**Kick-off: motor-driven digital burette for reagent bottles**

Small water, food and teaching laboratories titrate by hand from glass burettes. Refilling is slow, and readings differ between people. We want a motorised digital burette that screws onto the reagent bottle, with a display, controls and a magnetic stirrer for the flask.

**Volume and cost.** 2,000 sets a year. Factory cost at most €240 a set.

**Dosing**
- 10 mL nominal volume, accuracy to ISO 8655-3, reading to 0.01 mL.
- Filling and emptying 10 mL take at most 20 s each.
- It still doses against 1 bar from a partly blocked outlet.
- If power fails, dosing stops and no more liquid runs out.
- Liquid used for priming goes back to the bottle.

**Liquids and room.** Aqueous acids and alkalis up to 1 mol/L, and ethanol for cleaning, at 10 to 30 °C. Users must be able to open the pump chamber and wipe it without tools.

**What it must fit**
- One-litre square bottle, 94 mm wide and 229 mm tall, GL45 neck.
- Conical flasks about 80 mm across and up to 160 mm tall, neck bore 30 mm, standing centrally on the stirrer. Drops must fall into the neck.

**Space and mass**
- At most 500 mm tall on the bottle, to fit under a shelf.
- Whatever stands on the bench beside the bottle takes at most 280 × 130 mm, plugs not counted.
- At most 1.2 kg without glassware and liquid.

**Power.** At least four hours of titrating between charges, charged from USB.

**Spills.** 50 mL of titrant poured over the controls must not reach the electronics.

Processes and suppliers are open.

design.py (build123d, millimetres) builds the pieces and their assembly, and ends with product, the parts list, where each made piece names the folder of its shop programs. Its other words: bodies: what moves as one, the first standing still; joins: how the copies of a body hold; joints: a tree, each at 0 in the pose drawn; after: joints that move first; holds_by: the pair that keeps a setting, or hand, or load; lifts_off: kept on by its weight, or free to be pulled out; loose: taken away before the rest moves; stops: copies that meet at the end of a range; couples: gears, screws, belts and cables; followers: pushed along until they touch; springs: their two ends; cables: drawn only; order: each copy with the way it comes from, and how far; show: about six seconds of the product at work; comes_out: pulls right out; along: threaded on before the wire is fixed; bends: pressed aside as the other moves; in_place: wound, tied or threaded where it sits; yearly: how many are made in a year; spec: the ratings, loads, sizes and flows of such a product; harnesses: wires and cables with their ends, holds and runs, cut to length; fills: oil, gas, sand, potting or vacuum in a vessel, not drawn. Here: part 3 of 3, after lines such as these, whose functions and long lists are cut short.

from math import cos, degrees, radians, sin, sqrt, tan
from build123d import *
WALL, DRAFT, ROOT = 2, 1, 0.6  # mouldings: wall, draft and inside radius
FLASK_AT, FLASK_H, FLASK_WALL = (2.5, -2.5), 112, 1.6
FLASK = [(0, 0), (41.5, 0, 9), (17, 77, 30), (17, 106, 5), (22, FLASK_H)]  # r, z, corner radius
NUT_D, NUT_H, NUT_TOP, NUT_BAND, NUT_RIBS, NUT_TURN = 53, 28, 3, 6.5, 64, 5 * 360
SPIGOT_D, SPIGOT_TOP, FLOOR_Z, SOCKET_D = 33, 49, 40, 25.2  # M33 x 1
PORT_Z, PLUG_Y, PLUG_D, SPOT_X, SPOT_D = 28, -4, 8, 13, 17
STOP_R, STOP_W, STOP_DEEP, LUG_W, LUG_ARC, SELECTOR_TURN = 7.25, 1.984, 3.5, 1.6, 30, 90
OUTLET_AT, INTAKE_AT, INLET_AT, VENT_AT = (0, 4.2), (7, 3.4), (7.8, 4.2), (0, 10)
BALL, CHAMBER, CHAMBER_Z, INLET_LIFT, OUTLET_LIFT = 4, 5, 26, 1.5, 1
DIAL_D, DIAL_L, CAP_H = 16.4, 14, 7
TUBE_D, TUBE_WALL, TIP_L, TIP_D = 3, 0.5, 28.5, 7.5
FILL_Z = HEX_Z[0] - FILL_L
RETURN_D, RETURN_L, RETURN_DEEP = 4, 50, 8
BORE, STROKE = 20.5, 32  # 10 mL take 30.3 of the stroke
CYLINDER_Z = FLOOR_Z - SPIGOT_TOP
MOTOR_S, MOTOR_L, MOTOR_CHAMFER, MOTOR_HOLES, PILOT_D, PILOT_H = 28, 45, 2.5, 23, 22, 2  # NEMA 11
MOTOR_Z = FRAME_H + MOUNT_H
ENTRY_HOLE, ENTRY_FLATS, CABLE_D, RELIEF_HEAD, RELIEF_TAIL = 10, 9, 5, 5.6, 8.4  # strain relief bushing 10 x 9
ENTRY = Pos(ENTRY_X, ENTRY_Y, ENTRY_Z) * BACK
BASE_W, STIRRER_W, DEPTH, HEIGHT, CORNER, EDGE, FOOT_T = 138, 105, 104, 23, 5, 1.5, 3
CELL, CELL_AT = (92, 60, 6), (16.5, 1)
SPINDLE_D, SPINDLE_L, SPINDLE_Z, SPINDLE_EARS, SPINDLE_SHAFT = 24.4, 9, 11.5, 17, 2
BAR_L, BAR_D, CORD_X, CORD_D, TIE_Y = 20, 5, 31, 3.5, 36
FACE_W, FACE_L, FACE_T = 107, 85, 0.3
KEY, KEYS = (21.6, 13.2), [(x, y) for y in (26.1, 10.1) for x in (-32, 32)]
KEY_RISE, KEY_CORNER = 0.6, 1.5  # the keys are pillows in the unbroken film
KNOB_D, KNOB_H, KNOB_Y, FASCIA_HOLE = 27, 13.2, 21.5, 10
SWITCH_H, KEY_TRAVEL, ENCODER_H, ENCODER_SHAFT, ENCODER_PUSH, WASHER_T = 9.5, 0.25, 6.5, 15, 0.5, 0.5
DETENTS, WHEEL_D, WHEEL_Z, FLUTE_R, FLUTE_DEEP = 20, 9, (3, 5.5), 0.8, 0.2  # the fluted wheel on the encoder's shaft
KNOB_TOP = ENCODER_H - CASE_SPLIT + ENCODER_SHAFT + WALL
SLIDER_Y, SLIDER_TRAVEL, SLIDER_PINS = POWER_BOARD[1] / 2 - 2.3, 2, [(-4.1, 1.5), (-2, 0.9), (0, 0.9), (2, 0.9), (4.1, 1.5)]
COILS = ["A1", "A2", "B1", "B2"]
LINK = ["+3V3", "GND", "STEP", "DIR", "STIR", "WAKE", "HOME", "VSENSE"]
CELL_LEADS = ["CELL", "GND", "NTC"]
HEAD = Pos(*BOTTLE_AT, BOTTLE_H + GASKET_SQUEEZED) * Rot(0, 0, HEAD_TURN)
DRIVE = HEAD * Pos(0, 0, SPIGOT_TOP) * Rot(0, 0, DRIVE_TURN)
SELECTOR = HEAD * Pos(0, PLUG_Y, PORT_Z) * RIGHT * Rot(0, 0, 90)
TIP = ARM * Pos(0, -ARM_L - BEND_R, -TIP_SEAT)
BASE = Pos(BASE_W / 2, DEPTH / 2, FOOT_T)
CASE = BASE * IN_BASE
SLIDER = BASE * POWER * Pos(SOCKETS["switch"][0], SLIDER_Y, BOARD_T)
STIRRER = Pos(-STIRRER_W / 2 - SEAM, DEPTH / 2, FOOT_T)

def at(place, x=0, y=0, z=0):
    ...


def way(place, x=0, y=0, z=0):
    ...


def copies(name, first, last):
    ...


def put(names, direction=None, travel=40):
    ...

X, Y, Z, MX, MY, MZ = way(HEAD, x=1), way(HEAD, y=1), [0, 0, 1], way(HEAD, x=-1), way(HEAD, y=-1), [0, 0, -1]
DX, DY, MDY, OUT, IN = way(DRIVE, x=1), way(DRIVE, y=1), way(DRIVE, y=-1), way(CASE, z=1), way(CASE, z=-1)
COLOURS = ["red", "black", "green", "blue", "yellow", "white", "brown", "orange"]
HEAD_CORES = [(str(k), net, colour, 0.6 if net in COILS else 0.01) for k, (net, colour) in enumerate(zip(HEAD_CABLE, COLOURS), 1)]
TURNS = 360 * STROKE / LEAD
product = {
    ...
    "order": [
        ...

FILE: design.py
        {"group": "head", "steps": [
            put("Valve block-1"), put("Bottle nut-1", Z, 80), put("Valve spring-1", Z), put("Valve ball-2", Z), put("Outlet seat-1", Z),
            {"group": "inlet", "steps": [put("Inlet valve-1"), put("Inlet seal-1", Z), put("Valve ball-1", Z)]}, put("@inlet", MZ),
            put("Selector plug-1", MX, 60), put("Selector knob-1", X), put("Selector spring-1", MX), put("Selector cap-1", MX),
            {"group": "outlet", "steps": [put("Outlet fitting-1"), put("Union nut-1", Y), put("Outlet seal-1", Y)]}, put("@outlet", MY),
            put(copies("Cross pin", 1, 2), MX), put("Right cover-1", X), put("Left cover-1", MX), put("Vent cap-1", Y),
            put("Cylinder seal-1", Z),
            {"group": "drive", "steps": [
                put("Frame-1"), put("Collar-1", Z, 110),
                {"group": "runner", "steps": [put("Piston rod-1"), put("Drive nut-1", Z), put("Nut ring-1", Z), put("Home magnet-1", DY)]},
                put("@runner", MZ, 70), put("Guide pin-1", MDY),
                {"group": "piston", "steps": [put("Piston-1"), put("Lip ring-1", Z)]}, put("@piston", MZ),
                put("Motor mount-1", Z),  # this and the motor screws with threadlocker
                # The greased screw is wound into its nut, and the motor set on the holes that bring its leads nearest the rear
                put(["Stepper-1", "Lead screw-1"], Z, 60),
                *[{"put": copies("Motor screw", k, k + 1), "path": [[0, 0, -8], way(DRIVE, x=x)]} for k, x in ((1, 30), (3, -30))],
                put("Head board-1", DY), put(copies("Board screw", 1, 2), DY),
                put("Cylinder seal-2", MZ, 60), put("Cylinder-1", MZ, 60)]},
            put("@drive", Z),
            {"group": "front", "steps": [put("Front shell-1"), put("Window-1", DY)]}, put("@front", MDY),
            put("Rear shell-1", DY), put(copies("Shell screw", 1, 4), DY), put("Cable bush-1", DY),
            {"group": "arm", "steps": [put("Arm-1"), {"put": ["Discharge tube-1"], "in_place": "threaded"},
                                       put("Ferrule-1", Y), put("Ferrule-2", MZ), put("Tip-1", MZ)]}, put("@arm", MY),
            put("Bottle gasket-1", MZ), put("Return tube-1", MZ), put("Filling tube-1", MZ)]},
        put("@head", Z, 230),
        {"group": "panel", "steps": [
            put("Base top-1"),
            {"group": "case", "steps": [
                put("Case front-1"), put("Lens-1", OUT), put("Fascia-1", OUT),
                {"group": "main", "steps": [put("Main board-1"), put(copies("Key switch", 1, 4) + copies("Key dome", 1, 4) + copies("Key switch button", 1, 4), OUT),
                                            put(["Encoder-1", "Encoder dome-1", "Detent spring-1", "Encoder shaft-1"], OUT), put("Display-1", OUT)]},
                put("@main", IN), put("Case back-1", IN), put(copies("Case screw", 1, 2), IN), put("Knob-1", OUT)]},
            put("@case", Z), put(copies("Washer", 1, 2), IN), put(copies("Long screw", 1, 2), IN),  # washers on silicone, which shuts the slots
            {"group": "power", "steps": [put("Power board-1"), put(["Power switch-1", "Power switch lever-1"], MZ)]},
            {"put": ["@power"], "path": [[0, -6, 0], [0, 0, -30]]}, put(copies("Board screw", 3, 5), MZ),
            {"group": "floor", "steps": [put("Base floor-1"), put("Cell-1", Z), put(copies("Foot", 1, 4), MZ)]},
            put("@floor", MZ), put(copies("Case screw", 3, 6), MZ)]},
        put("@panel", [0, -1, 0], 120),
        {"group": "stirrer", "steps": [
            put("Stirrer floor-1"), put(["Stirrer motor-1", "Stirrer motor shaft-1"], Z), put(copies("Board screw", 6, 7), Z),
            {"group": "rotor", "steps": [put("Rotor-1"), put(copies("Rotor magnet", 1, 2), Z)]}, put("@rotor", Z),
            put("Tie mount-1", Z), put("Stirrer top-1", Z), put(copies("Case screw", 7, 10), MZ), put(copies("Foot", 5, 10), MZ),
            put("Arm rest-1", Z)]},
        put("@stirrer", [-1, 0, 0]),
        {"group": "flask", "steps": [put("Flask-1"), put("Stir bar-1", Z, 120)]},
        {"put": ["@flask"], "path": [[0, 0, 10], [-120, 0, 0]]},
    ],
    "show": [
        {"move": {"key 1": KEY_TRAVEL, "inlet ball": INLET_LIFT}, "seconds": 0.3},
        {"move": {"key 1": 0, "screw": TURNS}, "seconds": 2},
        {"move": {"inlet ball": 0, "outlet ball": OUTLET_LIFT}, "light": True, "seconds": 0.3},
        {"move": {"knob.turn": 360, "screw": 0, "rotor": 2160, "stir bar": 2160}, "seconds": 3, "steady": True},
        {"move": {"outlet ball": 0, "selector": SELECTOR_TURN}, "seconds": 0.8},
    ],
    "harnesses": [
        {"name": "Stepper leads", "after": "Board screw-2",
         "ends": {"motor": {"on": "Stepper-1", "by": "lead", "at": at(DRIVE, 0, MOTOR_S / 2, MOTOR_Z + MOTOR_L - 4), "out": DY, "row": DX, "pitch": 1.2},
                  "board": {"board": "Head board-1", "ref": "J2"}},
         "runs": [["motor", 58, at(DRIVE, 5, 16.5, MOTOR_Z + 20), at(DRIVE, 0, 16, MOTOR_Z - 3), "board"]],
         "wires": [[net, f"motor.{k}", f"board.{k}", "AWG28 " + colour, 0.6] for k, (net, colour) in enumerate(zip(COILS, COLOURS), 1)]},
        {"name": "Link", "after": "Board screw-5",
         "ends": {"main": {"board": "Main board-1", "ref": "J1", "after": "@main"}, "power": {"board": "Power board-1", "ref": "J5"}},
         "runs": [["main", 70, at(BASE, -17, -10, 12), at(BASE, -42, 2, 13), "power"]],
         "wires": [[net, f"main.{k}", f"power.{k}", "AWG30 " + colour, 0.05] for k, (net, colour) in enumerate(zip(LINK, COLOURS), 1)]},
        {"name": "Cell leads", "after": "Board screw-5",
         "ends": {"cell": {"on": "Cell-1", "by": "lead", "at": at(BASE, CELL_AT[0] + CELL[0] / 2 - 6, 0, WALL + CELL[2]),
                           "out": Z, "row": [1, 0, 0], "pitch": 2},
                  "power": {"board": "Power board-1", "ref": "BT1"}},
         "runs": [["cell", 90, at(BASE, 40, -5, 15), at(BASE, 10, 0, 13), "power"]],
         "wires": [[net, f"cell.{k}", f"power.{k}", "AWG24 silicone " + colour, amps]
                   for k, (net, colour, amps) in enumerate(zip(CELL_LEADS, ("red", "black", "yellow"), (1.8, 1.8, 0.01)), 1)]},
        {"name": "Stirrer cord", "after": "Tie mount-1",
         "ends": {"motor": {"on": "Stirrer motor-1", "by": "solder", "at": at(STIRRER, SPINDLE_D / 2, 0, 6), "out": [1, 0, 0], "row": [0, 1, 0], "pitch": 3},
                  "plug": {"board": "Power board-1", "ref": "J4", "after": "@stirrer"}},
         "holds": {"tie": {"tie": "Tie mount-1", "at": at(STIRRER, CORD_X, TIE_Y, WALL + 3.5 + CORD_D / 2), "along": [0, 1, 0]}},
         "runs": [["motor", 46, "tie", 130, at(STIRRER, CORD_X, DEPTH / 2 + 8, 6), [-5, 142, 5], [18, 152, 9], "plug"]],
         "cables": [{"kind": "2x0.14 white cable", "d": CORD_D, "from": "motor", "to": "plug",
                     "cores": [["VSTIR", "1", "1", "red", 0.1], ["SPIN", "2", "4", "black", 0.1]]}]},
        {"name": "Head cable", "after": "Rear shell-1",  # captive in the head, with a moulded RJ45 plug at the panel
         "ends": {"head": {"board": "Head board-1", "ref": "J1", "after": "@front"},
                  "jacket": {"by": "strip", "body": "head", "at": at(DRIVE * ENTRY, z=-RELIEF_TAIL), "along": MDY},
                  "panel": {"board": "Power board-1", "ref": "J3", "after": "@panel"}},
         "holds": {"bush": {"by": "Cable bush-1", "at": at(DRIVE * ENTRY), "along": DY, "after": "Cable bush-1"}},
         "runs": [["head", 11, "jacket", RELIEF_TAIL, "bush", 680, [-68, 252, 305], [-82, 258, 255], [-98, 268, 170], [-112, 280, 50], [-100, 288, 3],
                   [-40, 264, 3], [9, 216, 3], [22, 182, 3], [56, 155, 8], "panel"]],
         "wires": [[net, f"head.{k}", f"jacket.{k}", "AWG28 " + colour, amps] for k, net, colour, amps in HEAD_CORES],
         "cables": [{"kind": "7x0.08 white cable", "d": CABLE_D, "from": "jacket", "to": "panel",
                     "cores": [[net, k, k, colour, amps] for k, net, colour, amps in HEAD_CORES]}]},
    ],
    "fills": [{"in": "Bottle-1", "of": "water", "litres": 0.9}, {"in": "Flask-1", "of": "water", "litres": 0.13}],
    "spec": {
        "volts": 3.7, "watts": 3, "run_hours": 5, "range_c": [10, 30],  # mean power: 6.7 W while the piston moves, and the coils are off at rest
        "meets": ["water", "ethanol", "acid", "alkali"],
        "mates": [["Bottle-1", "GL45 neck"], ["Bottle nut-1", "GL45 cap"]],
        "wetted": [name + "-1" for name in ("Bottle", "Filling tube", "Inlet valve", "Inlet seal", "Valve ball", "Valve block", "Cylinder",
                                            "Cylinder seal", "Piston", "Outlet seat", "Valve spring", "Selector plug", "Return tube", "Outlet seal",
                                            "Outlet fitting", "Ferrule", "Discharge tube", "Tip", "Flask", "Stir bar")] + ["Valve ball-2", "Ferrule-2"],
        "work": [{"drive": "screw", "by": "motor", "out": "piston", "travel": STROKE, "newtons": 60, "rated": 55}],  # running torque at 0.59 A, 120 rpm
        "loads": [{"in": "Cylinder-1", "bar": 4.2}],  # stalled against a shut selector
        "flows": [
            {"of": "water", "bar": 0.5, "in": at(HEAD, *INLET_AT, FILL_Z + 5), "out": at(DRIVE, z=CYLINDER_Z + 5), "bore": 0.9,
             "open": {"inlet ball": INLET_LIFT, "screw": TURNS}, "shut": {"inlet ball": 0, "screw": TURNS}},
            {"of": "water", "bar": 1, "in": at(HEAD, *OUTLET_AT, FLOOR_Z - 1), "out": at(TIP, z=1 - TIP_L), "bore": 0.5,
             "open": {"outlet ball": OUTLET_LIFT, "selector": 0}, "shut": {"outlet ball": OUTLET_LIFT, "selector": SELECTOR_TURN}},
            {"of": "water", "bar": 1, "in": at(HEAD, *OUTLET_AT, FLOOR_Z - 1), "out": at(HEAD, 0, PLUG_Y, RETURN_DEEP - RETURN_L + 2), "bore": 0.5,
             "open": {"outlet ball": OUTLET_LIFT, "selector": SELECTOR_TURN}, "shut": {"outlet ball": OUTLET_LIFT, "selector": 0}}],
        "acts": [
            {"act": "screw cap", "joint": "bottle nut", "from": NUT_TURN, "to": 0, "grip": "Bottle nut-1", "at": at(HEAD, NUT_D / 2, 0, -10), "hold": "Bottle-1",
             "by": [["Bottle gasket-1", "Bottle-1"]], "curve": [[NUT_TURN, 30], [36, 30], [0, 1800]], "source": "worked"},
            {"act": "switch on", "joint": "power", "from": 0, "to": SLIDER_TRAVEL, "grip": "Power switch lever-1", "at": at(SLIDER, 2, 7.5, 2.2),
             "hold": "Base top-1", "by": ["the switch's own detent"], "curve": [[0, 0.5], [0.7, 2], [1.3, -0.5], [SLIDER_TRAVEL, 1]], "source": "worked"},
            {"act": "turn the selector to recirculate", "joint": "selector", "from": 0, "to": SELECTOR_TURN, "grip": "Selector knob-1",
             "at": at(SELECTOR, z=SPOT_X + DIAL_L - 4), "hold": "Bottle-1", "by": [["Selector plug-1", "Valve block-1"]],
             "curve": [[0, 0], [2, 130], [8, 110], [SELECTOR_TURN, 110]], "source": "worked"},
            {"act": "key press", "joint": "key 1", "from": 0, "to": KEY_TRAVEL, "grip": "Key switch button-1", "at": at(CASE, *KEYS[0], KEY_RISE - FACE_T),
             "hold": "Base top-1", "by": ["Key dome-1", "Fascia-1"],
             "curve": [[0, 0], [0.05, 2.2], [0.1, 3.2], [0.17, 2.8], [0.24, 2], [KEY_TRAVEL, 4]], "source": "worked"},
            {"act": "knob detent", "joint": "knob.turn", "from": 0, "to": 360 / DETENTS, "grip": "Knob-1", "at": at(CASE, KNOB_D / 2, KNOB_Y, 8), "hold": "Base top-1",
             "by": [["Detent spring-1", "Encoder shaft-1"]], "curve": [[0, 2], [1, 10], [6, 3], [12, 2], [17, -6], [18, 2]], "source": "worked"},
            {"act": "key press", "joint": "knob.slide", "from": 0, "to": ENCODER_PUSH, "grip": "Knob-1", "at": at(CASE, 0, KNOB_Y, KNOB_TOP), "hold": "Base top-1",
             "by": ["Encoder dome-1"], "curve": [[0, 0], [0.05, 3.2], [0.16, 5.4], [0.3, 3.9], [0.44, 1.8], [ENCODER_PUSH, 5.5]], "source": "worked"},
            {"act": "lift", "joint": "flask", "from": 0, "to": 30, "grip": "Flask-1", "at": at(STIRRER, FLASK_AT[0] + FLASK[2][0], FLASK_AT[1], HEIGHT + 92),
             "hold": "Stirrer top-1", "by": ["weight"], "curve": [[0, 0], [1, 2.1], [30, 2.1]], "source": "worked"}],
    },
}
